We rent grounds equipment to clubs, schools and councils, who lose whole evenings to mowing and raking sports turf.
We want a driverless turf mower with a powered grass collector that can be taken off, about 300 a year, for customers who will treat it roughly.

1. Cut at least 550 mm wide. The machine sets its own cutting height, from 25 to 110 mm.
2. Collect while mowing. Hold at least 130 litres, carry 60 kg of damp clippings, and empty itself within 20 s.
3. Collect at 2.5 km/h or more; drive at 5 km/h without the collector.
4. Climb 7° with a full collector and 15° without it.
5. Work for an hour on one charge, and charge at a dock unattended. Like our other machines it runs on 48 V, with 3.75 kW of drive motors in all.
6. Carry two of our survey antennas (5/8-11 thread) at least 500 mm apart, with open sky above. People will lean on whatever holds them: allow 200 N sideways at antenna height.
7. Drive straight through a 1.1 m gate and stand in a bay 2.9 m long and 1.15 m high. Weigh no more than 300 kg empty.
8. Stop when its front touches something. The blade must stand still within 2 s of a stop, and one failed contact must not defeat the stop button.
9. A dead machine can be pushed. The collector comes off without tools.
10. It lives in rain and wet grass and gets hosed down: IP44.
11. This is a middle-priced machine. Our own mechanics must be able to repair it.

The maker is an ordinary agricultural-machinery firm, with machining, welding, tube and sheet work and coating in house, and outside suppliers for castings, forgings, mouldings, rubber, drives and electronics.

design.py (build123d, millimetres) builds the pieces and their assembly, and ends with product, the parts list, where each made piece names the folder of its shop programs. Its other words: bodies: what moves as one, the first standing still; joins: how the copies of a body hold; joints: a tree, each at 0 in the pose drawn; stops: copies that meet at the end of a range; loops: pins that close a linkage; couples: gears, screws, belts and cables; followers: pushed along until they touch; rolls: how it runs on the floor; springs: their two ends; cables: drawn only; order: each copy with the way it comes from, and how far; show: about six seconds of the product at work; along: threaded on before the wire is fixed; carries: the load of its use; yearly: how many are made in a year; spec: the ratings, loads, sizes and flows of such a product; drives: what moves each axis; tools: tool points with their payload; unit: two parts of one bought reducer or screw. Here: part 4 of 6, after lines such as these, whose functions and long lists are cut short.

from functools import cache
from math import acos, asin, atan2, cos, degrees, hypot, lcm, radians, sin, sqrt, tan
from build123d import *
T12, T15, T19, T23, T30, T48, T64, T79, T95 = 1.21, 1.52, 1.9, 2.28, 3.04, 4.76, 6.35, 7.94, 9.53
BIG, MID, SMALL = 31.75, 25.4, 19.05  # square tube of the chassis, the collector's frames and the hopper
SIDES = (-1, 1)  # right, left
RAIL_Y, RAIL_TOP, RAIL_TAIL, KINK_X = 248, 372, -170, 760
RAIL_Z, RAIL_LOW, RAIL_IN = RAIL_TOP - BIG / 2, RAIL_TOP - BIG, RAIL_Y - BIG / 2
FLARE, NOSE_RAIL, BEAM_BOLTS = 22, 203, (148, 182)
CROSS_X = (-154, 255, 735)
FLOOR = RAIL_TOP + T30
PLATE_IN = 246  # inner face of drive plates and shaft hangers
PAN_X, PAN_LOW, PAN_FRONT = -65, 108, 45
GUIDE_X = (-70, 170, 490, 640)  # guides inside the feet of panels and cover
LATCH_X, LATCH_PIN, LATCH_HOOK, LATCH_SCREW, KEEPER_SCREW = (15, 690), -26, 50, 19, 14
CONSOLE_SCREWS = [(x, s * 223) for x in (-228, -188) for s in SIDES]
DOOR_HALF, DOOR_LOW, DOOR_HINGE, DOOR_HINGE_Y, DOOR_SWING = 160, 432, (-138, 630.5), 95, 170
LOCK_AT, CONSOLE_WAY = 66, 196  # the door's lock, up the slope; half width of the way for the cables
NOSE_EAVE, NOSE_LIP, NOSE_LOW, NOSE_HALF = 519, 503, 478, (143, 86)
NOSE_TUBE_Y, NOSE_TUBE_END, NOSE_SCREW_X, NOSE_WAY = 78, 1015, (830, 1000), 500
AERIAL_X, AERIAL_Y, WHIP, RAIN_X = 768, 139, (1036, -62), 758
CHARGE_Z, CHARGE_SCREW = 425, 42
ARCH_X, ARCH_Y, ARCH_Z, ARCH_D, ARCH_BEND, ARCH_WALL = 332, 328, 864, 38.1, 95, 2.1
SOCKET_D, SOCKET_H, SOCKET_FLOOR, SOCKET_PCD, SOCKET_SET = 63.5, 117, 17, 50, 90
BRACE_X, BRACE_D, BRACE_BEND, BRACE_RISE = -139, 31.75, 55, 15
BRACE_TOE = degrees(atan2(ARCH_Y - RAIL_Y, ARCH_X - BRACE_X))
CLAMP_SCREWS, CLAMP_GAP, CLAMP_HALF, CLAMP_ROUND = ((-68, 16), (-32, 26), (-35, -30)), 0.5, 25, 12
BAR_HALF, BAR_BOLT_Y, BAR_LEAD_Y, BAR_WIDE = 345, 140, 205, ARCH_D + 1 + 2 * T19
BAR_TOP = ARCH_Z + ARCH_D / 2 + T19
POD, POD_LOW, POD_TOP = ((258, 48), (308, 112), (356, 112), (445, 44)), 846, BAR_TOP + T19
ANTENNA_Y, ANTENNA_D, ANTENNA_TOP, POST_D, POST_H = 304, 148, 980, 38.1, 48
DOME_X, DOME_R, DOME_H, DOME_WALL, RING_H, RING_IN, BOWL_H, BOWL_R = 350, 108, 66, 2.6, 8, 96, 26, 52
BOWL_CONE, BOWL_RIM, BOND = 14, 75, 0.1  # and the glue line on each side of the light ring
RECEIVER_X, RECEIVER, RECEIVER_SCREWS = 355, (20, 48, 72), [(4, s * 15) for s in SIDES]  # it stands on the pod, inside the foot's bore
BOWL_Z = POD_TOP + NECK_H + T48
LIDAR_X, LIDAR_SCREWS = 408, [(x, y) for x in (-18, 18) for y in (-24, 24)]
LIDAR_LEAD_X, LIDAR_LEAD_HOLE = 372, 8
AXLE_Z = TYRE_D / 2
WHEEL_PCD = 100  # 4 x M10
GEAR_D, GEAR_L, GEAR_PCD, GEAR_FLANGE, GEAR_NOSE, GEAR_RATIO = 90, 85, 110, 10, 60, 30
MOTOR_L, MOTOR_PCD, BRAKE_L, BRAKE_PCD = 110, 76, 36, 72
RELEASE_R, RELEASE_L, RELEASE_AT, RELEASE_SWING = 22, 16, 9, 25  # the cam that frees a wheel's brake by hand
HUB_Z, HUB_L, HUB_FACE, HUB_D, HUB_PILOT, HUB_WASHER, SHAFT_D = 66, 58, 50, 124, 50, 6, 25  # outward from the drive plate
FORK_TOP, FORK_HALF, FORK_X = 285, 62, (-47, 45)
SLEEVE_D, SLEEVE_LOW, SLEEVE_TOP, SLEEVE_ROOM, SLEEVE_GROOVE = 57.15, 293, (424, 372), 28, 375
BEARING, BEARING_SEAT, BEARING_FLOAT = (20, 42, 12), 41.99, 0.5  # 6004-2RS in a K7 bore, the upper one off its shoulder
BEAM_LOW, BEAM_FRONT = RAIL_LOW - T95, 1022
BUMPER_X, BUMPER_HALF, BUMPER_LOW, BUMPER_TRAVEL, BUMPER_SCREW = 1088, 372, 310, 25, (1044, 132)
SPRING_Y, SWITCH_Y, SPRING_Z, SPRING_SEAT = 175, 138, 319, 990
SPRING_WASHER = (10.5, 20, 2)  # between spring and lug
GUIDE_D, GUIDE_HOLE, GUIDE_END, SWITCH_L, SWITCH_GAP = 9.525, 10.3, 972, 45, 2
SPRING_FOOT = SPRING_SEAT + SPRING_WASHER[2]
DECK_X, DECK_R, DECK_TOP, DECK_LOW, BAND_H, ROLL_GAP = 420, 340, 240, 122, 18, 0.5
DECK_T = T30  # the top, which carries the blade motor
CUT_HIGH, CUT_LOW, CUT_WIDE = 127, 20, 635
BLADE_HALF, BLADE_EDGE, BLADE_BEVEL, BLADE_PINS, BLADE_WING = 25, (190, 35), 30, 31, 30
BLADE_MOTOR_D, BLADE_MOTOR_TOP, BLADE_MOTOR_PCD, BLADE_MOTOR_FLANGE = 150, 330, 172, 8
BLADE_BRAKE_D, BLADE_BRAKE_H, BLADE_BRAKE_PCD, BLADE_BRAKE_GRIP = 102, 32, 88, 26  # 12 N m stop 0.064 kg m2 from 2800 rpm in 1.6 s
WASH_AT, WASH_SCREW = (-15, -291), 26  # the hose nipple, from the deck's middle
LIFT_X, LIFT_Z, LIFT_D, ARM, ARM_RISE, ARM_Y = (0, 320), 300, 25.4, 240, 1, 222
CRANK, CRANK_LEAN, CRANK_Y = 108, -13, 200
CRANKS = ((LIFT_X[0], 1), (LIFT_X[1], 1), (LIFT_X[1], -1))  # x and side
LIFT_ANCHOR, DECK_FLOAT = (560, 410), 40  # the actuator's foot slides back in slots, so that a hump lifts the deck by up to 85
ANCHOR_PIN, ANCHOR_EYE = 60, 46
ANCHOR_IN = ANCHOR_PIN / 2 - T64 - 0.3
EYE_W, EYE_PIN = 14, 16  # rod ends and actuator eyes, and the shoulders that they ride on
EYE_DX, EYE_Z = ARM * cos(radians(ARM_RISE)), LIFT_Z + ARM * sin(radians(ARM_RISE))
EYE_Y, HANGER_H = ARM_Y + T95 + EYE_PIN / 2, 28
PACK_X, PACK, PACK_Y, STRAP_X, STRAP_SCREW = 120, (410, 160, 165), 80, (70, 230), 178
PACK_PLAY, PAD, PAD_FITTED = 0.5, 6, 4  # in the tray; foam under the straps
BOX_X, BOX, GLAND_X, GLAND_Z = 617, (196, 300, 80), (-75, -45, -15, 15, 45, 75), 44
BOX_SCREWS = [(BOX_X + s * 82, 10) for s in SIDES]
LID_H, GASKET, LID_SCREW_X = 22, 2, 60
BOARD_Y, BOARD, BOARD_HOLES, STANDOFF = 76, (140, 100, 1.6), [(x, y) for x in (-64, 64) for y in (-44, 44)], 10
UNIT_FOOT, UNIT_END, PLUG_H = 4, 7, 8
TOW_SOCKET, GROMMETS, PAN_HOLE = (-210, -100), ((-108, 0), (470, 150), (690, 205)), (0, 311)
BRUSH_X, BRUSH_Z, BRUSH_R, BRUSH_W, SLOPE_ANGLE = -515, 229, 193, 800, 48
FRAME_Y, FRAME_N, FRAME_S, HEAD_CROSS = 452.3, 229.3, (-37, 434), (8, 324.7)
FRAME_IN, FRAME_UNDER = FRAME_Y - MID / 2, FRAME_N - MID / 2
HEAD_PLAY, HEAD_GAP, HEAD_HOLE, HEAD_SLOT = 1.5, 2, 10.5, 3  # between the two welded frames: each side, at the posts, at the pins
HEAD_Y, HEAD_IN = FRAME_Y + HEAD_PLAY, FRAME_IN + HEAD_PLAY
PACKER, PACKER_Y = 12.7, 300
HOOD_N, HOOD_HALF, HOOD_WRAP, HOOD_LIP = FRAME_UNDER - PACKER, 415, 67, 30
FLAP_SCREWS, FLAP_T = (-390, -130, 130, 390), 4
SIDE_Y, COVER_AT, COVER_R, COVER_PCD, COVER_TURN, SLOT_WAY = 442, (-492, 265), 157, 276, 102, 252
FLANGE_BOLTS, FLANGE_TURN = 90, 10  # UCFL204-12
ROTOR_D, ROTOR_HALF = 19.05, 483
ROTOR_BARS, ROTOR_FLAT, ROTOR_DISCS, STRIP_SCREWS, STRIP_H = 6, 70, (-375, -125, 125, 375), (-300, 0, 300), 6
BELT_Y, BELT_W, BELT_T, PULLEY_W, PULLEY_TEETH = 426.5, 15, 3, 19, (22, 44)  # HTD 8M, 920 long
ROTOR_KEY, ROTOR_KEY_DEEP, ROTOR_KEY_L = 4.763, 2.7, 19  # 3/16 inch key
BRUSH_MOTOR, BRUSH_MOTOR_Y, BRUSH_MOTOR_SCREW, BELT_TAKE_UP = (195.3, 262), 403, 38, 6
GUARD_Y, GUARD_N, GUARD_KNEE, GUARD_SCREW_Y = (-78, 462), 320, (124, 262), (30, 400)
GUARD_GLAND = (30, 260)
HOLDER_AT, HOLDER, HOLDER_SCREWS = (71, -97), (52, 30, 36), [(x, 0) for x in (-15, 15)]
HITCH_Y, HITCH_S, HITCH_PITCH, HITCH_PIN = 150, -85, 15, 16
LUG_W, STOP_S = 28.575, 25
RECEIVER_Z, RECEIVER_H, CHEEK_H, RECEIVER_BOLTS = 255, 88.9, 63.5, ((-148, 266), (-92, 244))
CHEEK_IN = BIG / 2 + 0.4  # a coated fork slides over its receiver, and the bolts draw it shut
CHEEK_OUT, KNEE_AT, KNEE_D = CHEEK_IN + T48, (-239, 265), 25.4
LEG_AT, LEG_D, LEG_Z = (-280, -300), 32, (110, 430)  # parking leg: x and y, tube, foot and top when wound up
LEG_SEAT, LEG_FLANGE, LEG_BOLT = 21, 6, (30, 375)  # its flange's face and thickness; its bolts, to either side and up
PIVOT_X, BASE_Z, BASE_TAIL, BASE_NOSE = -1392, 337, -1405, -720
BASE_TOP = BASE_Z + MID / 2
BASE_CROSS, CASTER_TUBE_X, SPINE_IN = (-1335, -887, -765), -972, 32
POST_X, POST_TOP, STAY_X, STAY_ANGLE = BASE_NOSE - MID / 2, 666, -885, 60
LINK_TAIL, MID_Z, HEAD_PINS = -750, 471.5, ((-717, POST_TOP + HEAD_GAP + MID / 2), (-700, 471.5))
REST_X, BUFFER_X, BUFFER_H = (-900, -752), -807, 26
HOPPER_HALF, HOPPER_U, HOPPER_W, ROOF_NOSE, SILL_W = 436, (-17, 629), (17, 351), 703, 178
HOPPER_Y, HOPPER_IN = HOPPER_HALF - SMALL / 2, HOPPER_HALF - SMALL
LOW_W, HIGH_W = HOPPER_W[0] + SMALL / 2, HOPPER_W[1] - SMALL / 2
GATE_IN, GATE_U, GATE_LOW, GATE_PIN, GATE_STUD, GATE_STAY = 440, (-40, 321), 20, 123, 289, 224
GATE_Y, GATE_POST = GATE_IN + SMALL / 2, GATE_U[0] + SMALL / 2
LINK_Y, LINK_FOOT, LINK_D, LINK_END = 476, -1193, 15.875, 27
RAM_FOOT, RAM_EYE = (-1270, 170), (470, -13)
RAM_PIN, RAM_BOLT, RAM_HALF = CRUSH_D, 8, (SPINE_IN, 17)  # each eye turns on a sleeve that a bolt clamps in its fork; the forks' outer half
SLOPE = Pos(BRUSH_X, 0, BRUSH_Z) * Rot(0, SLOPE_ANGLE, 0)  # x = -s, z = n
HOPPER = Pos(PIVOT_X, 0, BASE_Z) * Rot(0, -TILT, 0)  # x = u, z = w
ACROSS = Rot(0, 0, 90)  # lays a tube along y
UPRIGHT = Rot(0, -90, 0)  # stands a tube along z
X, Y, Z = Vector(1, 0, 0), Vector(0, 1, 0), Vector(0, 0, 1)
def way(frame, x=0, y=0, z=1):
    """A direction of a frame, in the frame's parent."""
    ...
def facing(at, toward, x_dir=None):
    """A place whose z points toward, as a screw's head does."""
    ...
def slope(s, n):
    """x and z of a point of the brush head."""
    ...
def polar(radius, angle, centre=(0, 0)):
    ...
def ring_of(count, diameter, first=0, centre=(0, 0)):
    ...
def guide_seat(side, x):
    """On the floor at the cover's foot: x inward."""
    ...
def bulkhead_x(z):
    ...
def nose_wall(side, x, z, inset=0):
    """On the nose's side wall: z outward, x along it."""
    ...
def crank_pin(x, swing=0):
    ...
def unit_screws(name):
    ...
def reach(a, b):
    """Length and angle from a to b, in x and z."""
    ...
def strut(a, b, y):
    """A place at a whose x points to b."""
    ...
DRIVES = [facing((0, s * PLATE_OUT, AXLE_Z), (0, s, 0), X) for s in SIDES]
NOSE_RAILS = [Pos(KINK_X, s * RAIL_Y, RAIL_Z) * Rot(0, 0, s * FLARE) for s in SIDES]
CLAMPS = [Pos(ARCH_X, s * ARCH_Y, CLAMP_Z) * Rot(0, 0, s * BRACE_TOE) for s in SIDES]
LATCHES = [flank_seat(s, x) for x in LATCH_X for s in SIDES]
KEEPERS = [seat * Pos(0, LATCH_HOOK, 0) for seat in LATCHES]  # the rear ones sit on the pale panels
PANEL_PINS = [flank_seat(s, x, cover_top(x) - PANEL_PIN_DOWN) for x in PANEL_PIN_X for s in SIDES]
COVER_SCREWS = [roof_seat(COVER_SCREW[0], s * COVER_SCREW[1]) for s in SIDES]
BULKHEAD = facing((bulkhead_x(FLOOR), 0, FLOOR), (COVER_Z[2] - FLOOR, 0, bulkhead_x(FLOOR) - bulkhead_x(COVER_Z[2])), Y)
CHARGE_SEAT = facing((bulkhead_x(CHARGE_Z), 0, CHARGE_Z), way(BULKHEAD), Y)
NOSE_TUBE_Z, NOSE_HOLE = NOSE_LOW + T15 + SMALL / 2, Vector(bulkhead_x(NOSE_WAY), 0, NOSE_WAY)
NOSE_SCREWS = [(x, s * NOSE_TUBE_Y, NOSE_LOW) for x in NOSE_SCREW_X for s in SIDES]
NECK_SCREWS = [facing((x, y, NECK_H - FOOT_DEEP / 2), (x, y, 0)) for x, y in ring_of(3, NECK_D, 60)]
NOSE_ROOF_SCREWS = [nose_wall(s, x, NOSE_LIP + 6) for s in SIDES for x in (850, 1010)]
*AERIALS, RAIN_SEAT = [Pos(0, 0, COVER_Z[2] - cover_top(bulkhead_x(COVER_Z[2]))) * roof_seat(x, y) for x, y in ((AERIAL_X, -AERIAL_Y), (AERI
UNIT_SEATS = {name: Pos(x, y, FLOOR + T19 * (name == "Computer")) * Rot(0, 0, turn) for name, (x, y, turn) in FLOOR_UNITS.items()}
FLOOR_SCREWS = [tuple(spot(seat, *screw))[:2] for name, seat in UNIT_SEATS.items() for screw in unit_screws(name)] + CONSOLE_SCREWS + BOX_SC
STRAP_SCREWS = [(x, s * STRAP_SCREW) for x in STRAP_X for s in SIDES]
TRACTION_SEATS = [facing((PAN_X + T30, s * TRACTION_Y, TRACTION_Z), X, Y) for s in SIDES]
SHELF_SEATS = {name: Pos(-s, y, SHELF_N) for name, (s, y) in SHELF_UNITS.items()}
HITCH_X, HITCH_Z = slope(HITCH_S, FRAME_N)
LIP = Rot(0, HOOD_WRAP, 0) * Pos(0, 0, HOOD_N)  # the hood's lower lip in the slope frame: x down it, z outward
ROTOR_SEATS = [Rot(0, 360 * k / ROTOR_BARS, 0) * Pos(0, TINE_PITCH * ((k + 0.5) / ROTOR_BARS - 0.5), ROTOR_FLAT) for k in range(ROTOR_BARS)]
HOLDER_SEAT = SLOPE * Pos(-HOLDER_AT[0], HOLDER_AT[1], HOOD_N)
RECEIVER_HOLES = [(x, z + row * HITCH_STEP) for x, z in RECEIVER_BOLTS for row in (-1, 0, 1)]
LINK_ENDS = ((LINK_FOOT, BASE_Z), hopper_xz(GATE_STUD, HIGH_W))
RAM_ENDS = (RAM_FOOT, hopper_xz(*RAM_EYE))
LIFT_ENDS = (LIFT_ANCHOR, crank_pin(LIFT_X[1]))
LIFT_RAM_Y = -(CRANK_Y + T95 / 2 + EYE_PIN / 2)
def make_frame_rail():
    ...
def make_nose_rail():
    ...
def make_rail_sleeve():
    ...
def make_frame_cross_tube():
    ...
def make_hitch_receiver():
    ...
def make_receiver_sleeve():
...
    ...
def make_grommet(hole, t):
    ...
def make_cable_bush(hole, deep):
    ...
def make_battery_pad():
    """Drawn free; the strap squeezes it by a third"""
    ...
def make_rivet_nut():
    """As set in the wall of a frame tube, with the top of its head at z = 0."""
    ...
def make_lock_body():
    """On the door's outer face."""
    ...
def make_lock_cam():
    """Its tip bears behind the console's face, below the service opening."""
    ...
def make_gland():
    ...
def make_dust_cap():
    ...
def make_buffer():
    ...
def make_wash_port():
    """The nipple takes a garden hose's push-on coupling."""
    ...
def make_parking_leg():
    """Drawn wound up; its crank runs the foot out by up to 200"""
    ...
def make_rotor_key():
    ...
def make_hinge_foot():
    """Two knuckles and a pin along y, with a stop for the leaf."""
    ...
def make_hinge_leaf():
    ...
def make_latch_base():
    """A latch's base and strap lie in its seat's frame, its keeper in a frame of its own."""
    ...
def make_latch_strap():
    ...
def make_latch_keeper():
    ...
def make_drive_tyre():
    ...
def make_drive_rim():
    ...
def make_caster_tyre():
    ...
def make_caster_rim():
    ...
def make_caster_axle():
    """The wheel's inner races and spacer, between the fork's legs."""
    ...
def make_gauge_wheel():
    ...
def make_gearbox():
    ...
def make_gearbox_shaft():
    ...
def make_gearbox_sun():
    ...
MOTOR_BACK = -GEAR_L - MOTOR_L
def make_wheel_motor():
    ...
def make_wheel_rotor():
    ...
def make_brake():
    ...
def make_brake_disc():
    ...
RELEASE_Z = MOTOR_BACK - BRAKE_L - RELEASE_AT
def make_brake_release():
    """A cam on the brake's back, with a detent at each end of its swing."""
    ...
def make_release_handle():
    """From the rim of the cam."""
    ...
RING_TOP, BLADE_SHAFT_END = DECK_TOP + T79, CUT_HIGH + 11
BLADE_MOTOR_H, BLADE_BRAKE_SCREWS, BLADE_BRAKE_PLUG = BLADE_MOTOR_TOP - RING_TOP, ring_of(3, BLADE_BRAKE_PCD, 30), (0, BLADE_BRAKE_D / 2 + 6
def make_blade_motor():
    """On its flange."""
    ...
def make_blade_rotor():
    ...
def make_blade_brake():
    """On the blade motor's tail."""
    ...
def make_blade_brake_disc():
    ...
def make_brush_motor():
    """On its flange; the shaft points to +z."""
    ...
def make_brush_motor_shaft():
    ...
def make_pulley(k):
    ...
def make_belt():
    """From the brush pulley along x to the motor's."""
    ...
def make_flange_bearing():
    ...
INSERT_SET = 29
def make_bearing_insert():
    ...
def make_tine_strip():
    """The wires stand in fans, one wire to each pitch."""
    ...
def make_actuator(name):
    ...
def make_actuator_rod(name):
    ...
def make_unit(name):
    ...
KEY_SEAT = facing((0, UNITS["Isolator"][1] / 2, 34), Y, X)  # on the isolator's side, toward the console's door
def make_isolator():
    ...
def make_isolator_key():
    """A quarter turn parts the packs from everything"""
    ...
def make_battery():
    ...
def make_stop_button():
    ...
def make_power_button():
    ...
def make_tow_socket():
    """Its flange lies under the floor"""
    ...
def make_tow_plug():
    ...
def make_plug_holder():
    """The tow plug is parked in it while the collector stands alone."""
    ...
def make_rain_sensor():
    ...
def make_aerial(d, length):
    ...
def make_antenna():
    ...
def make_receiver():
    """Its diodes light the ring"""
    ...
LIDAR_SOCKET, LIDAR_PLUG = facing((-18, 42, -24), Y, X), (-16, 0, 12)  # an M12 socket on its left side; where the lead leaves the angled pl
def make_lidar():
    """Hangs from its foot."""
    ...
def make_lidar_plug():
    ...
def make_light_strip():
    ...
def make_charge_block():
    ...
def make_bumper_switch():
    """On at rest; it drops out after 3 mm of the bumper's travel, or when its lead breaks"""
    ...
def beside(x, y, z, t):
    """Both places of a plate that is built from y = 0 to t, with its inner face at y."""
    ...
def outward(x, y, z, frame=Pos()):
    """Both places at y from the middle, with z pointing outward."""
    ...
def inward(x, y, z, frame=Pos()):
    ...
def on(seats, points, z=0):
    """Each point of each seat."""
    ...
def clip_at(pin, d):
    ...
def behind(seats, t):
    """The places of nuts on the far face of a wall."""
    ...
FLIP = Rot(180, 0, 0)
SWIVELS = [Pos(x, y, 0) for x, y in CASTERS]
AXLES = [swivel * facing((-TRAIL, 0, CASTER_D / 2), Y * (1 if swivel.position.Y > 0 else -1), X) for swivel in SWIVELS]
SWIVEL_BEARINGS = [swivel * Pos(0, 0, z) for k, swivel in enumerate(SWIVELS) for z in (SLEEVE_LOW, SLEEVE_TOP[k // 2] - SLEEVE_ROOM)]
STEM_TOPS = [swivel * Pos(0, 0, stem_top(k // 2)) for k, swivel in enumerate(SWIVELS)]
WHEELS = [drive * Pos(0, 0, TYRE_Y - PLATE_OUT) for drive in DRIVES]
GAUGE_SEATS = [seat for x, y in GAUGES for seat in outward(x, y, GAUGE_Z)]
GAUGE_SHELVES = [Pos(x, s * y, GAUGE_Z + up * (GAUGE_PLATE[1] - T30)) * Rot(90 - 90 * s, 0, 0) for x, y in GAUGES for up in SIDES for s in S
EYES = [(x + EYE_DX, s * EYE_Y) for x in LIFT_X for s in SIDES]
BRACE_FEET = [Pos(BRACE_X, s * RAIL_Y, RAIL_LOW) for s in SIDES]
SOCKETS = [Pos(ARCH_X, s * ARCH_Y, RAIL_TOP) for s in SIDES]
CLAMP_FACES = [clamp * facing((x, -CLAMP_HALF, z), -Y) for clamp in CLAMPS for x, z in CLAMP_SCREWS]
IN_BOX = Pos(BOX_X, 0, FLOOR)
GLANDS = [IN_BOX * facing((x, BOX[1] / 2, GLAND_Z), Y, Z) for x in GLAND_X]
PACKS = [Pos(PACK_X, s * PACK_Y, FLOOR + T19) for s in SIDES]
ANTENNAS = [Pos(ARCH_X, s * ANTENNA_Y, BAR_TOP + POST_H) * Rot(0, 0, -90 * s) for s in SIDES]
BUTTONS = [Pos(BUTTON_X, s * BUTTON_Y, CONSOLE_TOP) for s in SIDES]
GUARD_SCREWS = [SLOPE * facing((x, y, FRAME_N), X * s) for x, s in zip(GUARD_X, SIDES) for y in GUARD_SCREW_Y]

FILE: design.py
HITCH_PINS = outward(HITCH_X, HITCH_Y + CHEEK_OUT, HITCH_Z)
CLEVIS_HALF = FRAME_Y - HOPPER_HALF
HEAD_PIN_SEATS = inward(HEAD_PINS[0][0], FRAME_IN - T64, HEAD_PINS[0][1]) + outward(HEAD_PINS[1][0], HEAD_IN + MID, HEAD_PINS[1][1])
GATE_PINS = [seat * Rot(0, 0, 90) for seat in inward(GATE_PIN, HOPPER_IN, HIGH_W, HOPPER)]
STUDS = outward(GATE_STUD, GATE_IN + SMALL, HIGH_W, HOPPER)
RAM_PINS = [facing((x, -half, z), -Y, X) for (x, z), half in zip(RAM_ENDS, RAM_HALF)]
LINKS = [strut(*LINK_ENDS, s * LINK_Y) for s in SIDES]
LINK_EYES = [link * end for link in LINKS for end in (Rot(0, -90, 0), Pos(reach(*LINK_ENDS)[0], 0, 0) * Rot(0, 90, 0))]
COVER_OUT = SIDE_Y + T48 + T30
FLANGES = [facing((BRUSH_X, s * COVER_OUT, BRUSH_Z), Y * s, Vector(*polar(1, FLANGE_TURN)).rotate(Axis.X, 90) * -s) for s in SIDES]
ROTOR = Pos(BRUSH_X, 0, BRUSH_Z)
STRIPS = [ROTOR * seat * ACROSS * Pos(0, 0, T64) for seat in ROTOR_SEATS]
MOTOR_SEAT = SLOPE * facing((-BRUSH_MOTOR[0], BRUSH_MOTOR_Y, BRUSH_MOTOR[1]), Y, -X)
PULLEYS = [MOTOR_SEAT * Pos(0, 0, BELT_Y - BRUSH_MOTOR_Y), ROTOR * facing((0, BELT_Y, 0), Y, Z) * FLIP]
GATE_FOOT = HOPPER * facing((GATE_U[0], 0, GATE_LOW + SMALL / 2), -X, Z)
STAY_FOOT = (GATE_U[0] + SMALL, HIGH_W - SMALL / 2 - GATE_STAY)
TOW_GLAND = SLOPE * facing((-GUARD_GLAND[0], GUARD_Y[0], GUARD_GLAND[1]), -Y, X)
SWITCH_SEATS = [facing((GUIDE_END + SWITCH_GAP, s * SWITCH_Y, SPRING_Z), -X, Y) for s in SIDES]
SWITCH_BAR = facing((GUIDE_END, 0, SPRING_Z), -X, Y)
ANCHOR = facing((LIFT_ANCHOR[0], LIFT_RAM_Y + ANCHOR_PIN / 2, LIFT_ANCHOR[1]), -Y, X)
BLADE_BRAKE, WASH_PORT = Pos(DECK_X, 0, BLADE_MOTOR_TOP), Pos(DECK_X + WASH_AT[0], WASH_AT[1], DECK_TOP)
ISOLATOR_KEY = UNIT_SEATS["Isolator"] * KEY_SEAT
LIDAR, RECEIVER_SEAT = Pos(LIDAR_X, 0, BAR_TOP), Pos(RECEIVER_X, 0, POD_TOP)
FRAME_CAPS = [SLOPE * facing((-at, s * HEAD_Y, FRAME_N), X * -end, Y) for at, end in zip(FRAME_S, SIDES) for s in SIDES] + [
    facing((x, s * y, z), toward, Y) for x, y, z, toward in ((LINK_TAIL, HEAD_Y, HEAD_PINS[0][1], -X), (BASE_NOSE + HEAD_GAP, HEAD_Y, MID_Z, -X), (BASE_TAIL, FRAME_Y, BASE_Z, -X),
                                                             (BASE_NOSE, FRAME_Y, BASE_Z, X), (POST_X, FRAME_Y, POST_TOP, Z)) for s in SIDES]
HOPPER_CAPS = [HOPPER * facing((u, s * y, HIGH_W), X * end, Y) for ends, y in ((ROOF_SIZE[0], HOPPER_Y), (GATE_U, GATE_Y)) for u, end in zip(ends, SIDES) for s in SIDES]
LOCK = CONSOLE_FACE * Pos(0, LOCK_AT, T19)
NECK = Pos(DOME_X, 0, POD_TOP)
LATCH_SCREWS, KEEPER_SCREWS = on(LATCHES, [(s * LATCH_SCREW, LATCH_PIN) for s in SIDES]), on(KEEPERS, [(s * KEEPER_SCREW, 0) for s in SIDES])
TRACTION_SCREWS = on(TRACTION_SEATS, unit_screws("Traction driver"))
SHELF_SCREWS = [at for name, seat in SHELF_SEATS.items() for at in on([SLOPE * seat], unit_screws(name))]
ROUND_COVER_SCREWS = [at for x, z in ring_of(6, COVER_PCD, COVER_TURN, COVER_AT) for at in outward(x, COVER_OUT, z)]

if __name__ == "__main__":
    assembly = Compound(children=[
        # chassis
        *[Pos(RAIL_TAIL, s * RAIL_Y, RAIL_Z) * Rot(-90 * s, 0, 0) * make_frame_rail() for s in SIDES],  # Frame rail
        *[rail * Rot(-90 * s, 0, 0) * make_nose_rail() for s, rail in zip(SIDES, NOSE_RAILS)],  # Nose rail
        *[at * make_rail_sleeve() for at in BRACE_FEET + [rail * Pos(x, 0, -BIG / 2) for x in BEAM_BOLTS for rail in NOSE_RAILS]],  # Rail sleeve
        *[Pos(x, -RAIL_IN, RAIL_Z) * ACROSS * make_frame_cross_tube() for x in CROSS_X],  # Frame cross tube
        *[at * make_drive_plate() for at in beside(0, PLATE_IN, AXLE_Z, T95)],  # Drive plate
        *[at * make_shaft_hanger() for at in beside(LIFT_X[1], PLATE_IN, LIFT_Z, T95)],  # Shaft hanger
        make_belly_pan(),  # Belly pan-1
        *[at * make_clinch_nut(5) for at in behind(TRACTION_SCREWS, T30)],  # Pan nut
        *[Pos(RAIL_TAIL, s * HITCH_Y, RECEIVER_Z) * make_hitch_receiver() for s in SIDES],  # Hitch receiver
        *[facing((x, s * HITCH_Y - BIG / 2, z), Y) * make_receiver_sleeve() for x, z in RECEIVER_HOLES for s in SIDES],  # Receiver sleeve
        *[Pos(CROSS_X[0], s * HITCH_Y, RECEIVER_Z + RECEIVER_H / 2) * UPRIGHT * make_receiver_strut() for s in SIDES],  # Receiver strut
        make_right_outrigger(),  # Right outrigger-1
        make_left_outrigger(),  # Left outrigger-1
        make_floor(),  # Floor-1
        *[at * make_clinch_nut(5) for at in behind(on([Pos()], FLOOR_SCREWS, FLOOR), T30)],  # Floor nut
        *[at * make_clinch_nut(6) for at in behind(on([Pos()], STRAP_SCREWS, FLOOR), T30)],  # Strap nut
        *[at * make_clinch_nut(4) for at in behind(LATCH_SCREWS, T30)],  # Latch nut
        *[guide_seat(s, x) * Pos(0, -T30 / 2, 0) * make_cover_guide() for x in GUIDE_X for s in SIDES],  # Cover guide
        make_right_liner(),  # Right liner-1
        make_left_liner(),  # Left liner-1
        make_right_wing(),  # Right wing-1
        make_left_wing(),  # Left wing-1
        make_bulkhead(),  # Bulkhead-1
        *[at * make_bulkhead_rib() for at in beside(0, NOSE_TUBE_Y - T30 / 2, 0, T30)],  # Bulkhead rib
        *[Pos(bulkhead_x(NOSE_TUBE_Z), s * NOSE_TUBE_Y, NOSE_TUBE_Z) * make_nose_tube() for s in SIDES],  # Nose tube
        facing(NOSE_HOLE, way(BULKHEAD)) * make_grommet(20, T19),  # Nose grommet-1
        Pos(PACK_X, 0, FLOOR) * make_battery_tray(),  # Battery tray-1
        *[Pos(0, LIFT_RAM_Y, 0) * at * make_actuator_post() for at in beside(LIFT_ANCHOR[0], ANCHOR_IN, LIFT_ANCHOR[1], T64)],  # Actuator post
        *[at * make_grommet(30, T30) for at in [Pos(x, y, FLOOR) for x, y in GROMMETS] + [facing((PAN_X, *PAN_HOLE), -X)]],  # Grommet
        # wheel drives
        *[at * make_gearbox() for at in DRIVES],  # Gearbox
        *[at * make_gearbox_shaft() for at in DRIVES],  # Gearbox shaft
        *[at * make_gearbox_sun() for at in DRIVES],  # Gearbox sun
        *[at * make_wheel_motor() for at in DRIVES],  # Wheel motor
        *[at * make_wheel_rotor() for at in DRIVES],  # Wheel rotor
        *[at * make_brake() for at in DRIVES],  # Brake
        *[at * make_brake_disc() for at in DRIVES],  # Brake disc
        *[at * make_brake_release() for at in DRIVES],  # Brake release
        *[at * facing((-RELEASE_R, 0, RELEASE_Z), -X) * make_release_handle() for at in DRIVES],  # Release handle
        *[at * FLIP * make_cap_screw(5, 20) for at in on(DRIVES, ring_of(4, MOTOR_PCD, 45), -GEAR_L - 8)],  # Wheel motor screw
        *[at * FLIP * make_cap_screw(4, 45) for at in on(DRIVES, ring_of(3, BRAKE_PCD, 60), MOTOR_BACK - BRAKE_L)],  # Brake screw
        *[at * make_cap_screw(8, 20) for at in on(DRIVES, ring_of(4, GEAR_PCD, 45), GEAR_FLANGE)],  # Gearbox screw
        *[at * Pos(0, 0, HUB_Z) * make_wheel_hub() for at in DRIVES],  # Wheel hub
        *[at * Pos(0, 0, HUB_Z + HUB_L) * make_ring(10.5, 36, HUB_WASHER) for at in DRIVES],  # Hub washer
        *[at * Pos(0, 0, HUB_Z + HUB_L + HUB_WASHER) * make_cap_screw(10, 25) for at in DRIVES],  # Hub screw
        *[at * make_drive_rim() for at in WHEELS],  # Drive rim
        *[at * make_drive_tyre() for at in WHEELS],  # Drive tyre
        *[at * make_cap_screw(10, 16) for at in on(DRIVES, ring_of(4, WHEEL_PCD), HUB_Z + HUB_FACE + 4)],  # Wheel screw
        # casters, front pair first
        *[at * make_fork_crown() for at in SWIVELS],  # Fork crown
        *[at * side * make_fork_leg() for at in SWIVELS for side in beside(0, FORK_HALF - T64, 0, T64)],  # Fork leg
        *[at * Pos(0, 0, FORK_TOP) * make_front_stem() for at in SWIVELS[:2]],  # Front stem
        *[at * Pos(0, 0, FORK_TOP) * make_rear_stem() for at in SWIVELS[2:]],  # Rear stem
        *[at * Pos(0, 0, SLEEVE_LOW) * make_front_sleeve() for at in SWIVELS[:2]],  # Front sleeve
        *[at * Pos(0, 0, SLEEVE_LOW) * make_rear_sleeve() for at in SWIVELS[2:]],  # Rear sleeve
        *[at * Pos(0, 0, FORK_TOP - T64) * FLIP * make_hex_bolt(12, 25) for at in SWIVELS],  # Stem bolt
        *[at * make_ring(BEARING[0], 27, BEARING[2]) for at in SWIVEL_BEARINGS],  # Swivel inner ring
        *[at * make_ring(27.2, *BEARING[1:]) for at in SWIVEL_BEARINGS],  # Swivel outer ring
        *[at * Pos(0, 0, SLEEVE_LOW + BEARING[2]) * make_front_spacer() for at in SWIVELS[:2]],  # Front spacer
        *[at * Pos(0, 0, SLEEVE_LOW + BEARING[2]) * make_rear_spacer() for at in SWIVELS[2:]],  # Rear spacer
        *[at * make_ring(8.4, 24, 2) for at in STEM_TOPS],  # Stem washer
        *[at * Pos(0, 0, 2) * make_cap_screw(8, 16) for at in STEM_TOPS],  # Stem screw
        *[at * Pos(0, 0, SLEEVE_TOP[k // 2]) * make_dust_cap() for k, at in enumerate(SWIVELS)],  # Dust cap
        *[at * make_caster_tyre() for at in AXLES[:2]],  # Front tyre
        *[at * make_caster_rim() for at in AXLES[:2]],  # Front rim
        *[at * make_caster_axle() for at in AXLES[:2]],  # Front axle
        *[at * make_caster_tyre() for at in AXLES[2:]],  # Rear tyre
        *[at * make_caster_rim() for at in AXLES[2:]],  # Rear rim
        *[at * make_caster_axle() for at in AXLES[2:]],  # Rear axle
        *[at * Pos(0, 0, FORK_HALF) * make_hex_bolt(12, 140) for at in AXLES],  # Axle bolt
        *[at * FLIP * Pos(0, 0, FORK_HALF) * make_lock_nut(12) for at in AXLES],  # Axle nut
        # front beam and bumper
        Pos(0, 0, BEAM_LOW) * make_front_beam(),  # Front beam-1

        *[Pos(SPRING_SEAT - T48 * (s < 0), s * SPRING_Y, SPRING_Z) * Rot(0, 0, 90 * s) * make_bumper_lug() for s in SIDES],  # Bumper lug
        *[at * make_hex_bolt(8, 55) for at in on(NOSE_RAILS, [(x, 0) for x in BEAM_BOLTS], BIG / 2)],  # Beam bolt
        *[at * FLIP * make_lock_nut(8) for at in on(NOSE_RAILS, [(x, 0) for x in BEAM_BOLTS], BEAM_LOW - RAIL_Z)],  # Beam nut
        make_bumper(),  # Bumper-1
        *[facing((BUMPER_X - T30, s * SPRING_Y, SPRING_Z), -X) * make_spring_guide() for s in SIDES],  # Spring guide
        *[facing((SPRING_FOOT, s * SPRING_Y, SPRING_Z), X) * make_bumper_spring() for s in SIDES],  # Bumper spring
        *[facing((SPRING_SEAT, s * SPRING_Y, SPRING_Z), X) * make_ring(*SPRING_WASHER) for s in SIDES],  # Seat washer
        SWITCH_BAR * make_switch_bar(),  # Switch bar-1
        *[SWITCH_BAR * Pos(s * SPRING_Y, 0, T30) * make_button_screw(5, 12) for s in SIDES],  # Switch bar screw
        *[Pos(BUMPER_SCREW[0], s * BUMPER_SCREW[1], RAIL_LOW) * make_bumper_screw() for s in SIDES],  # Bumper screw
        *[at * make_bumper_switch() for at in SWITCH_SEATS],  # Bumper switch
        *[facing((x, s * SWITCH_Y, SPRING_Z), toward, Y) * make_thin_nut(12) for x, toward in ((SPRING_SEAT, X), (SPRING_SEAT - T48, -X)) for s in SIDES],  # Switch nut
        # deck
        Pos(DECK_X, 0, DECK_TOP) * make_deck_top(),  # Deck top-1
        Pos(DECK_X, 0, DECK_LOW) * make_deck_skirt(),  # Deck skirt-1
        Pos(DECK_X, 0, DECK_LOW) * make_deck_band(),  # Deck band-1
        Pos(DECK_X, 0, DECK_TOP) * make_motor_ring(),  # Motor ring-1
        WASH_PORT * make_wash_port(),  # Wash port-1
        *[at * make_button_screw(5, 16) for at in on([WASH_PORT], ring_of(2, 2 * WASH_SCREW), 3)],  # Wash port screw
        *[at * make_lock_nut(5) for at in behind(on([WASH_PORT], ring_of(2, 2 * WASH_SCREW)), DECK_T)],  # Wash port nut
        *[at * make_rear_gauge_shelf() for at in GAUGE_SHELVES[:4]],  # Rear gauge shelf
        *[at * make_front_gauge_shelf() for at in GAUGE_SHELVES[4:]],  # Front gauge shelf
        *[at * make_gauge_plate() for at in GAUGE_SEATS],  # Gauge plate
        *[at * make_gauge_wheel() for at in GAUGE_SEATS],  # Gauge wheel
        *[at * make_shoulder_screw(16, 30) for at in GAUGE_SEATS],  # Gauge axle
        *[at * FLIP * Pos(0, 0, T48) * make_lock_nut(12) for at in GAUGE_SEATS],  # Gauge nut
        *[Pos(x, y, DECK_TOP) * make_deck_hanger() for x, y in EYES],  # Deck hanger
        *[Pos(x, y, EYE_Z) * make_rod_end(10, EYE_W, 48) for x, y in EYES],  # Deck eye
        *[at * make_thin_nut(10) for tops in [on([Pos()], EYES, DECK_TOP + HANGER_H)] for at in tops + behind(tops, T48)],  # Deck eye nut
        Pos(DECK_X, 0, RING_TOP) * make_blade_motor(),  # Blade motor-1
        Pos(DECK_X, 0, RING_TOP) * make_blade_rotor(),  # Blade rotor-1
        BLADE_BRAKE * make_blade_brake(),  # Blade brake-1
        BLADE_BRAKE * make_blade_brake_disc(),  # Blade brake disc-1
        *[at * make_cap_screw(5, 35) for at in on([BLADE_BRAKE], BLADE_BRAKE_SCREWS, BLADE_BRAKE_GRIP)],  # Blade brake screw
        *[Pos(x, y, RING_TOP + BLADE_MOTOR_FLANGE) * make_cap_screw(8, 16) for x, y in ring_of(4, BLADE_MOTOR_PCD, 45, (DECK_X, 0))],  # Blade motor screw
        Pos(DECK_X, 0, CUT_HIGH + T48) * make_blade_adapter(),  # Blade adapter-1
        *[Pos(DECK_X + s * BLADE_PINS, 0, CUT_HIGH + 0.5) * make_ring(3.6, 6.04, 14) for s in SIDES],  # Drive pin
        Pos(DECK_X, 0, CUT_HIGH) * make_blade(),  # Blade-1
        Pos(DECK_X, 0, CUT_HIGH) * make_blade_washer(),  # Blade washer-1
        Pos(DECK_X, 0, CUT_HIGH - 5) * FLIP * make_sunk_screw(12, 40),  # Blade bolt-1
        # deck lift
        *[Pos(x, 0, LIFT_Z) * ACROSS * make_lift_shaft() for x in LIFT_X],  # Lift shaft
        *[Pos(x, s * (ARM_Y + T95 / 2), LIFT_Z) * Rot(0, -ARM_RISE, 0) * make_lift_arm() for x in LIFT_X for s in SIDES],  # Lift arm
        *[strut((x, LIFT_Z), crank_pin(x), s * CRANK_Y) * make_lift_crank() for x, s in CRANKS],  # Lift crank
        *[at * make_flanged_bush() for x in LIFT_X for at in inward(x, PLATE_IN, LIFT_Z)],  # Lift bush
        *[at * make_shoulder_screw(16, 12) for x in LIFT_X for at in outward(x, LIFT_HALF, LIFT_Z)],  # Lift pivot
        *[at * make_shoulder_screw(10, EYE_PIN) for x in LIFT_X for at in outward(x + EYE_DX, ARM_Y + T95, EYE_Z)],  # Arm screw
        strut(*map(crank_pin, LIFT_X), CRANK_Y + T95 / 2 + 0.2) * make_tie_rod(),  # Tie rod-1
        *[facing((x, CRANK_Y + T95 / 2, z), Y) * make_shoulder_screw(10, 10) for x, z in map(crank_pin, LIFT_X)],  # Tie screw
        strut(*LIFT_ENDS, LIFT_RAM_Y) * make_actuator("lift"),  # Lift actuator-1
        strut(*LIFT_ENDS, LIFT_RAM_Y) * make_actuator_rod("lift"),  # Lift rod-1
        facing((LIFT_ENDS[1][0], -CRANK_Y - T95 / 2, LIFT_ENDS[1][1]), -Y) * make_shoulder_screw(10, EYE_PIN),  # Actuator screw-1
        ANCHOR * make_shoulder_screw(10, ANCHOR_PIN),  # Anchor screw-1
        ANCHOR * FLIP * make_ring(8.4, 16, 1.6),  # Anchor washer-1
        ANCHOR * FLIP * Pos(0, 0, 1.6) * make_lock_nut(8),  # Anchor nut-1
        # supply and control
        *[at * make_battery() for at in PACKS],  # Battery
        *[Pos(x, 0, FLOOR) * ACROSS * make_battery_strap() for x in STRAP_X],  # Battery strap
        *[Pos(x, 0, FLOOR + T19 + PACK[2] + PAD_FITTED) * make_battery_pad() for x in STRAP_X],  # Battery pad
        *[Pos(x, y, FLOOR + T19) * make_button_screw(6, 10) for x, y in STRAP_SCREWS],  # Strap screw
        *[at * make_unit("Traction driver") for at in TRACTION_SEATS],  # Traction driver
        UNIT_SEATS["Blade driver"] * make_unit("Blade driver"),  # Blade driver-1
        UNIT_SEATS["Converter"] * make_unit("Converter"),  # Converter-1
        UNIT_SEATS["Actuator driver"] * make_unit("Actuator driver"),  # Actuator driver-1
        UNIT_SEATS["Fuse box"] * make_unit("Fuse box"),  # Fuse box-1
        UNIT_SEATS["Contactor"] * make_unit("Contactor"),  # Contactor-1
        UNIT_SEATS["Precharger"] * make_unit("Precharger"),  # Precharger-1
        UNIT_SEATS["Isolator"] * make_isolator(),  # Isolator-1
        ISOLATOR_KEY * make_isolator_key(),  # Isolator key-1
        UNIT_SEATS["Computer"] * make_unit("Computer"),  # Computer-1
        *[at * make_cap_screw(5, 12) for name, seat in UNIT_SEATS.items() for at in on([seat], unit_screws(name), UNIT_FOOT)],  # Unit screw
        *[at * Pos(0, 0, UNIT_FOOT) * make_cap_screw(5, 12) for at in TRACTION_SCREWS],  # Traction screw
        IN_BOX * make_electronics_box(),  # Electronics box-1
        *[Pos(x, y, FLOOR + T19) * make_button_screw(5, 8) for x, y in BOX_SCREWS],  # Box screw
        *[IN_BOX * Pos(x, BOARD_Y + y, 0) * make_ring(3, 4.2, STANDOFF) for x, y in BOARD_HOLES],  # Standoff
        IN_BOX * Pos(0, BOARD_Y, STANDOFF) * make_control_board(),  # Control board-1
        *[IN_BOX * Pos(x, BOARD_Y + y, STANDOFF + BOARD[2]) * make_button_screw(3, 6) for x, y in BOARD_HOLES],  # Board screw
        *[at * make_gland() for at in GLANDS],  # Gland
        *[at * FLIP * Pos(0, 0, T19) * make_thin_nut(16, 5) for at in GLANDS],  # Gland nut
        IN_BOX * Pos(0, 0, BOX[2] + GASKET + T19) * FLIP * make_box_lid(),  # Box lid-1
        IN_BOX * Pos(0, 0, BOX[2] + GASKET - 3) * make_lid_gasket(),  # Lid gasket-1
        *[IN_BOX * at * make_button_screw(4, 8) for at in LID_SCREWS],  # Lid screw
        *[IN_BOX * at * make_clinch_nut(4) for at in behind(LID_SCREWS, 2 * T19)],  # Lid nut
        Pos(*TOW_SOCKET, RAIL_TOP) * make_tow_socket(),  # Tow socket-1
        Pos(*TOW_SOCKET, RAIL_TOP) * make_tow_plug(),  # Tow plug-1
        Pos(*TOW_SOCKET, FLOOR) * make_thin_nut(28, 6),  # Socket nut-1
        # console
        make_console(),  # Console-1
        *[Pos(x, y, FLOOR + T19) * make_button_screw(5, 8) for x, y in CONSOLE_SCREWS],  # Console screw
        make_console_back(),  # Console back-1
        make_console_door(),  # Console door-1
        LOCK * make_lock_body(),  # Lock body-1
        LOCK * make_lock_cam(),  # Lock cam-1
        LOCK * make_ring(16, 21, 3),  # Lock bezel-1
        *[Pos(DOOR_HINGE[0], s * DOOR_HINGE_Y, DOOR_HINGE[1]) * make_hinge_foot() for s in SIDES],  # Hinge foot
        *[Pos(DOOR_HINGE[0], s * DOOR_HINGE_Y, DOOR_HINGE[1]) * make_hinge_leaf() for s in SIDES],  # Hinge leaf
        BUTTONS[0] * make_power_button(),  # Power button-1
        BUTTONS[1] * make_stop_button(),  # Stop button-1
        *[at * FLIP * Pos(0, 0, T19) * make_thin_nut(22, 5) for at in BUTTONS],  # Button nut
        # nose
        make_nose_pan(),  # Nose pan-1
        make_nose_roof(),  # Nose roof-1
        *[Pos(at) * FLIP * make_tapping_screw(4.8, 13) for at in NOSE_SCREWS],  # Nose screw
        *[at * make_button_screw(4, 8) for at in NOSE_ROOF_SCREWS],  # Nose roof screw
        *[at * make_clinch_nut(4) for at in behind(NOSE_ROOF_SCREWS, 2 * T15)],  # Nose roof nut
        *[nose_wall(s, 931, NOSE_LOW + 14, T15) * make_light_strip() for s in SIDES],  # Light strip
        *[at * make_aerial(16, 89) for at in AERIALS],  # Aerial
        Pos(*WHIP, NOSE_LOW) * FLIP * make_aerial(12, 72),  # Whip aerial-1
        RAIN_SEAT * make_rain_sensor(),  # Rain sensor-1
        *[at * make_thin_nut(8) for at in [*behind([*AERIALS, RAIN_SEAT], T19), Pos(*WHIP, NOSE_LOW + T15)]],  # Aerial nut
        CHARGE_SEAT * make_charge_block(),  # Charge block-1
        *[CHARGE_SEAT * FLIP * Pos(s * CHARGE_SCREW, 0, T19) * make_button_screw(5, 10) for s in SIDES],  # Charge screw
        # cover
        make_top_cover(),  # Top cover-1
        make_cover_stiffener(),  # Cover stiffener-1
        *[at * make_button_screw(5, 10) for at in COVER_SCREWS],  # Cover screw
        *[at * make_lock_nut(5) for at in behind(COVER_SCREWS, 2 * T15)],  # Cover nut
        make_right_panel(),  # Right panel-1
        make_left_panel(),  # Left panel-1
        *[at * make_panel_pin() for at in PANEL_PINS],  # Panel pin
        *[at * make_latch_base() for at in LATCHES],  # Latch base
        *[at * make_latch_strap() for at in LATCHES],  # Latch strap
        *[at * make_latch_keeper() for at in KEEPERS],  # Latch keeper
        *[at * Pos(0, 0, 1.5) * make_button_screw(4, 8) for at in LATCH_SCREWS],  # Latch screw
        *[at * Pos(0, 0, 1.5) * make_button_screw(4, 8) for at in KEEPER_SCREWS],  # Keeper screw
        *[at * make_clinch_nut(4) for at in behind(KEEPER_SCREWS, T15)],  # Keeper nut
        # arch
        *[at * make_arch_socket() for at in SOCKETS],  # Arch socket
        *[at * FLIP * make_cap_screw(6, 12) for at in on(SOCKETS, ring_of(3, SOCKET_PCD), -T30)],  # Socket screw
        SOCKETS[1] * FLIP * Pos(0, 0, T30) * make_cable_bush(24, 9),  # Cable bush-1
        *[at * facing((-ARCH_D / 2 - 12, 0, SOCKET_SET), -X) * make_set_screw(8, 12) for at in SOCKETS],  # Arch set screw
        Pos(ARCH_X, 0, ARCH_Z) * make_arch(),  # Arch-1
        *[Pos(BRACE_X, s * RAIL_Y, FLOOR) * Rot(0, 0, s * BRACE_TOE) * make_arch_brace() for s in SIDES],  # Arch brace
        *[Pos(BRACE_X, s * RAIL_Y, FLOOR) * make_ring(8, BRACE_D - 2 * ARCH_WALL, 20) for s in SIDES],  # Brace insert
        *[at * FLIP * make_cap_screw(8, 55) for at in BRACE_FEET],  # Brace screw
        *[at * Pos(0, CLAMP_GAP, 0) * Rot(90, 0, 0) * make_clamp_left_half() for at in CLAMPS],  # Clamp left half
        *[at * Pos(0, -CLAMP_GAP, 0) * Rot(-90, 0, 0) * make_clamp_right_half() for at in CLAMPS],  # Clamp right half
        *[at * make_button_screw(5, 40) for at in CLAMP_FACES],  # Clamp screw
        Pos(ARCH_X, 0, BAR_TOP) * make_antenna_bar(),  # Antenna bar-1
        *[facing((ARCH_X - BAR_WIDE / 2, s * BAR_BOLT_Y, ARCH_Z), -X) * make_button_screw(6, 55) for s in SIDES],  # Bar screw
        *[facing((ARCH_X + BAR_WIDE / 2, s * BAR_BOLT_Y, ARCH_Z), X) * make_lock_nut(6) for s in SIDES],  # Bar nut
        *[Pos(ARCH_X, s * ANTENNA_Y, BAR_TOP) * make_antenna_post() for s in SIDES],  # Antenna post
        *[Pos(ARCH_X, s * ANTENNA_Y, BAR_TOP - T19) * FLIP * make_button_screw(8, 16) for s in SIDES],  # Post screw
        *[at * make_antenna() for at in ANTENNAS],  # Antenna
        *[Pos(ARCH_X, s * BAR_LEAD_Y, BAR_TOP) * make_cable_bush(12, 5) for s in SIDES],  # Lead bush
        Pos(LIDAR_LEAD_X, 0, POD_TOP) * make_cable_bush(LIDAR_LEAD_HOLE, 2.5),  # Pod bush-1
        make_sensor_pod(),  # Sensor pod-1
        LIDAR * make_lidar(),  # Lidar-1
        LIDAR * LIDAR_SOCKET * make_lidar_plug(),  # Lidar plug-1
        *[Pos(LIDAR_X + x, y, POD_TOP) * make_button_screw(3, 6) for x, y in LIDAR_SCREWS],  # Lidar screw
        NECK * make_dome_neck(),  # Dome neck-1
        NECK * make_dome_foot(),  # Dome foot-1
        *[NECK * at * make_button_screw(4, 8) for at in NECK_SCREWS],  # Neck screw
        Pos(DOME_X, 0, BOWL_Z) * make_dome_bowl(),  # Dome bowl-1
        RECEIVER_SEAT * make_receiver(),  # Receiver-1
        *[at * make_button_screw(3, 6) for at in behind(on([RECEIVER_SEAT], RECEIVER_SCREWS), T19)],  # Receiver screw
        Pos(DOME_X, 0, BOWL_Z + BOWL_H + BOND) * make_light_ring(),  # Light ring-1
        Pos(DOME_X, 0, BOWL_Z + BOWL_H + RING_H + 2 * BOND) * make_dome(),  # Dome-1
        # hitch
        *[Pos(0, s * HITCH_Y, 0) * at * make_hitch_cheek() for s in SIDES for at in beside(0, CHEEK_IN, 0, T48)],  # Hitch cheek
        *[Pos(0, s * HITCH_Y, 0) * make_hitch_strap() for s in SIDES],  # Hitch strap
        *[facing((KNEE_AT[0], s * HITCH_Y, KNEE_AT[1]), Y) * make_hitch_boss() for s in SIDES],  # Hitch boss
        *[at * make_hex_bolt(10, 55) for x, z in RECEIVER_BOLTS for at in outward(x, HITCH_Y + CHEEK_OUT, z)],  # Hitch bolt
        *[at * make_lock_nut(10) for x, z in RECEIVER_BOLTS for at in inward(x, HITCH_Y - CHEEK_OUT, z)],  # Hitch nut
        *[at * make_clevis_pin(HITCH_PIN) for at in HITCH_PINS],  # Hitch pin
        *[clip_at(at, HITCH_PIN) * make_r_clip(HITCH_PIN) for at in HITCH_PINS],  # Hitch clip
        *[SLOPE * Pos(BETWEEN_CROSS[1] + MID, s * HITCH_Y, FRAME_N) * make_hitch_lug() for s in SIDES],  # Hitch lug
        *[Pos(0, s * HITCH_Y, 0) * at * make_flanged_bush() for s in SIDES for at in outward(HITCH_X, LUG_W / 2, HITCH_Z)],  # Hitch bush
        Pos(0, LEG_AT[1] + LEG_SEAT, 0) * make_leg_bracket(),  # Leg bracket-1
        Pos(*LEG_AT, 0) * make_parking_leg(),  # Parking leg-1
        *[facing((LEG_AT[0] + s * LEG_BOLT[0], LEG_AT[1] + LEG_SEAT + T64, LEG_BOLT[1]), Y) * make_hex_bolt(8, 25) for s in SIDES],  # Leg bolt
        *[facing((LEG_AT[0] + s * LEG_BOLT[0], LEG_AT[1] + LEG_SEAT - LEG_FLANGE, LEG_BOLT[1]), -Y) * make_lock_nut(8) for s in SIDES],  # Leg nut
        # brush head
        *[SLOPE * Pos(-FRAME_S[1], s * HEAD_Y, FRAME_N) * make_slope_tube() for s in SIDES],  # Slope tube
        *[SLOPE * Pos(-s, -HEAD_IN, FRAME_N) * ACROSS * Rot(roll, 0, 0) * make_head_cross_tube() for s, roll in zip(HEAD_CROSS, (180, 0))],  # Head cross tube
        *[Pos(LINK_TAIL, s * HEAD_Y, HEAD_PINS[0][1]) * make_upper_link() for s in SIDES],  # Upper link
        *[Pos(BASE_NOSE + HEAD_GAP, s * HEAD_Y, MID_Z) * make_lower_link() for s in SIDES],  # Lower link
        *[at * make_frame_cap() for at in FRAME_CAPS],  # Frame cap
        *[at * make_side_plate() for at in beside(0, SIDE_Y, 0, T48)],  # Side plate
        *[SLOPE * Pos(-at, s * PACKER_Y, HOOD_N) * ACROSS * make_hood_packer() for at in HEAD_CROSS for s in SIDES],  # Hood packer
        make_hood(),  # Hood-1
        *[at * make_hood_cheek() for at in beside(0, HOOD_HALF - T19, 0, T19)],  # Hood cheek
        make_chute_floor(),  # Chute floor-1
        SLOPE * Pos(0, BRUSH_MOTOR_Y, 0) * make_motor_bracket(),  # Motor bracket-1
        SLOPE * make_belt_guard(),  # Belt guard-1
        HOLDER_SEAT * make_plug_holder(),  # Plug holder-1
        *[at * make_button_screw(5, 10) for at in behind(on([HOLDER_SEAT], HOLDER_SCREWS), T15)],  # Holder screw
        SLOPE * make_driver_shelf(),  # Driver shelf-1
        *[at * make_clinch_nut(5) for at in behind(SHELF_SCREWS, T30)],  # Shelf nut
        SLOPE * LIP * make_flap(),  # Flap-1
        SLOPE * LIP * make_flap_strip(),  # Flap strip-1
        *[SLOPE * LIP * Pos(HOOD_LIP / 2 + 3, y, -T15) * FLIP * make_button_screw(5, 16) for y in FLAP_SCREWS],  # Flap screw
        *[SLOPE * LIP * Pos(HOOD_LIP / 2 + 3, y, FLAP_T + T19) * make_lock_nut(5) for y in FLAP_SCREWS],  # Flap nut
        *[at * make_round_cover() for at in beside(COVER_AT[0], SIDE_Y + T48, COVER_AT[1], T30)],  # Round cover
        *[at * make_cap_screw(6, 12) for at in ROUND_COVER_SCREWS],  # Round cover screw
        *[at * make_clinch_nut(6) for at in behind(ROUND_COVER_SCREWS, T30 + T48)],  # Side plate nut
        *[at * make_flange_bearing() for at in FLANGES],  # Flange bearing
        *[at * make_bearing_insert() for at in FLANGES],  # Bearing insert
        *[at * facing((0, ROTOR_D / 2 + 6, INSERT_SET), Y) * make_set_screw(6, 6) for at in FLANGES],  # Insert set screw
        *[at * FLIP * make_button_screw(10, 30) for at in on(FLANGES, ring_of(2, FLANGE_BOLTS), -T30)],  # Flange screw
        *[at * make_lock_nut(10) for at in on(FLANGES, ring_of(2, FLANGE_BOLTS), 11)],  # Flange nut
        MOTOR_SEAT * make_brush_motor(),  # Brush motor-1
        MOTOR_SEAT * make_brush_motor_shaft(),  # Brush motor shaft-1
        MOTOR_SEAT * Pos(0, 0, T64) * make_motor_nut_plate(),  # Motor nut plate-1
        *[at * FLIP * make_cap_screw(6, 25) for at in on([MOTOR_SEAT], BRUSH_MOTOR_SCREWS, -8)],  # Brush motor screw
        PULLEYS[0] * make_pulley(0),  # Motor pulley-1
        PULLEYS[1] * make_pulley(1),  # Brush pulley-1
        *[at * facing((0, bore / 2 + 10, 0), Y) * make_set_screw(6, 10) for at, bore in zip(PULLEYS, (16, ROTOR_D))],  # Pulley set screw
        strut((BRUSH_X, BRUSH_Z), slope(*BRUSH_MOTOR), BELT_Y) * make_belt(),  # Belt-1
        SLOPE * SHELF_SEATS["Brush driver"] * make_unit("Brush driver"),  # Brush driver-1
        SLOPE * SHELF_SEATS["Actuator driver"] * make_unit("Actuator driver"),  # Actuator driver-2
        *[at * Pos(0, 0, UNIT_FOOT) * make_cap_screw(5, 12) for at in SHELF_SCREWS],  # Shelf screw
        SLOPE * make_motor_cover(),  # Motor cover-1
        TOW_GLAND * make_gland(),  # Gland-7
        TOW_GLAND * FLIP * Pos(0, 0, T15) * make_thin_nut(16, 5),  # Gland nut-7
        *[at * make_button_screw(5, 12) for at in GUARD_SCREWS],  # Motor cover screw
        *[at * Pos(0, 0, -T15) * make_rivet_nut() for at in GUARD_SCREWS],  # Rivet nut
        # rotor
        ROTOR * ACROSS * make_rotor_shaft(),  # Rotor shaft-1
        ROTOR * Pos(0, BELT_Y, ROTOR_D / 2 - ROTOR_KEY_DEEP) * ACROSS * make_rotor_key(),  # Rotor key-1
        *[ROTOR * Pos(0, y, 0) * make_rotor_disc() for y in ROTOR_DISCS],  # Rotor disc
        *[ROTOR * seat * ACROSS * make_tine_bar() for seat in ROTOR_SEATS],  # Tine bar
        *[at * make_tine_strip() for at in STRIPS],  # Tine strip
        *[at * make_button_screw(5, 12) for at in on(STRIPS, [(x, 0) for x in STRIP_SCREWS], STRIP_H)],  # Strip screw
        # base frame
        *[Pos(BASE_TAIL, s * FRAME_Y, BASE_Z) * make_base_rail() for s in SIDES],  # Base rail
        *[at * make_link_sleeve() for at in outward(LINK_FOOT, FRAME_IN, BASE_Z)],  # Link sleeve
        *[at * make_pivot_sleeve() for at in outward(PIVOT_X, FRAME_IN, BASE_Z)],  # Pivot sleeve
        *[Pos(x, -FRAME_IN, BASE_Z) * ACROSS * make_base_cross_tube() for x in BASE_CROSS],  # Base cross tube

        *[Pos(BASE_CROSS[0] + MID / 2, s * (SPINE_IN + MID / 2), BASE_Z) * make_spine() for s in SIDES],  # Spine
        *[Pos(CASTER_TUBE_X, s * (SPINE_IN + MID), BASE_Z) * Rot(0, 0, 90 * s) * make_caster_tube() for s in SIDES],  # Caster tube
        *[at * Pos(0, 0, BASE_Z + up * (MID + T48) / 2) * Rot(90 - 90 * s, 0, 0) * make_caster_plate() for up in SIDES for s, at in zip(SIDES, SWIVELS[2:])],  # Caster plate
        *[at * make_ram_plate() for at in beside(RAM_FOOT[0], SPINE_IN - T48, RAM_FOOT[1], T48)],  # Ram plate
        *[Pos(POST_X, s * FRAME_Y, BASE_TOP) * UPRIGHT * make_post() for s in SIDES],  # Post
        *[Pos(STAY_X, s * FRAME_Y, BASE_TOP) * Rot(0, -STAY_ANGLE, 0) * make_post_stay() for s in SIDES],  # Post stay
        *[at * make_upper_post_lug() for at in beside(HEAD_PINS[0][0], FRAME_IN - T64, HEAD_PINS[0][1], T64)],  # Upper post lug
        *[at * make_lower_post_lug() for at in beside(HEAD_PINS[1][0], FRAME_IN - T64, HEAD_PINS[1][1], T64)],  # Lower post lug
        *[at * make_clevis_pin(10) for at in HEAD_PIN_SEATS],  # Head pin
        *[clip_at(at, 10) * make_r_clip(10) for at in HEAD_PIN_SEATS],  # Head clip
        *[Pos(REST_X[0], s * (FRAME_IN - MID / 2), BASE_Z + MID) * make_rest_bar() for s in SIDES],  # Rest bar
        *[Pos(BUFFER_X, s * (FRAME_IN - MID / 2), BASE_TOP + MID) * make_buffer() for s in SIDES],  # Buffer
        *[Pos(BUFFER_X, s * (FRAME_IN - MID / 2), BASE_TOP) * FLIP * make_lock_nut(6) for s in SIDES],  # Buffer nut
        # hopper
        *[HOPPER * Pos(HOPPER_U[0], s * HOPPER_Y, LOW_W) * make_hopper_low_rail() for s in SIDES],  # Hopper low rail
        *[HOPPER * Pos(HOPPER_U[0], s * HOPPER_Y, HIGH_W) * make_hopper_top_rail() for s in SIDES],  # Hopper top rail
        *[at * make_hopper_cap() for at in HOPPER_CAPS],  # Hopper cap
        *[HOPPER * Pos(HOPPER_U[0] + SMALL / 2, s * HOPPER_Y, LOW_W + SMALL / 2) * UPRIGHT * make_rear_upright() for s in SIDES],  # Rear upright
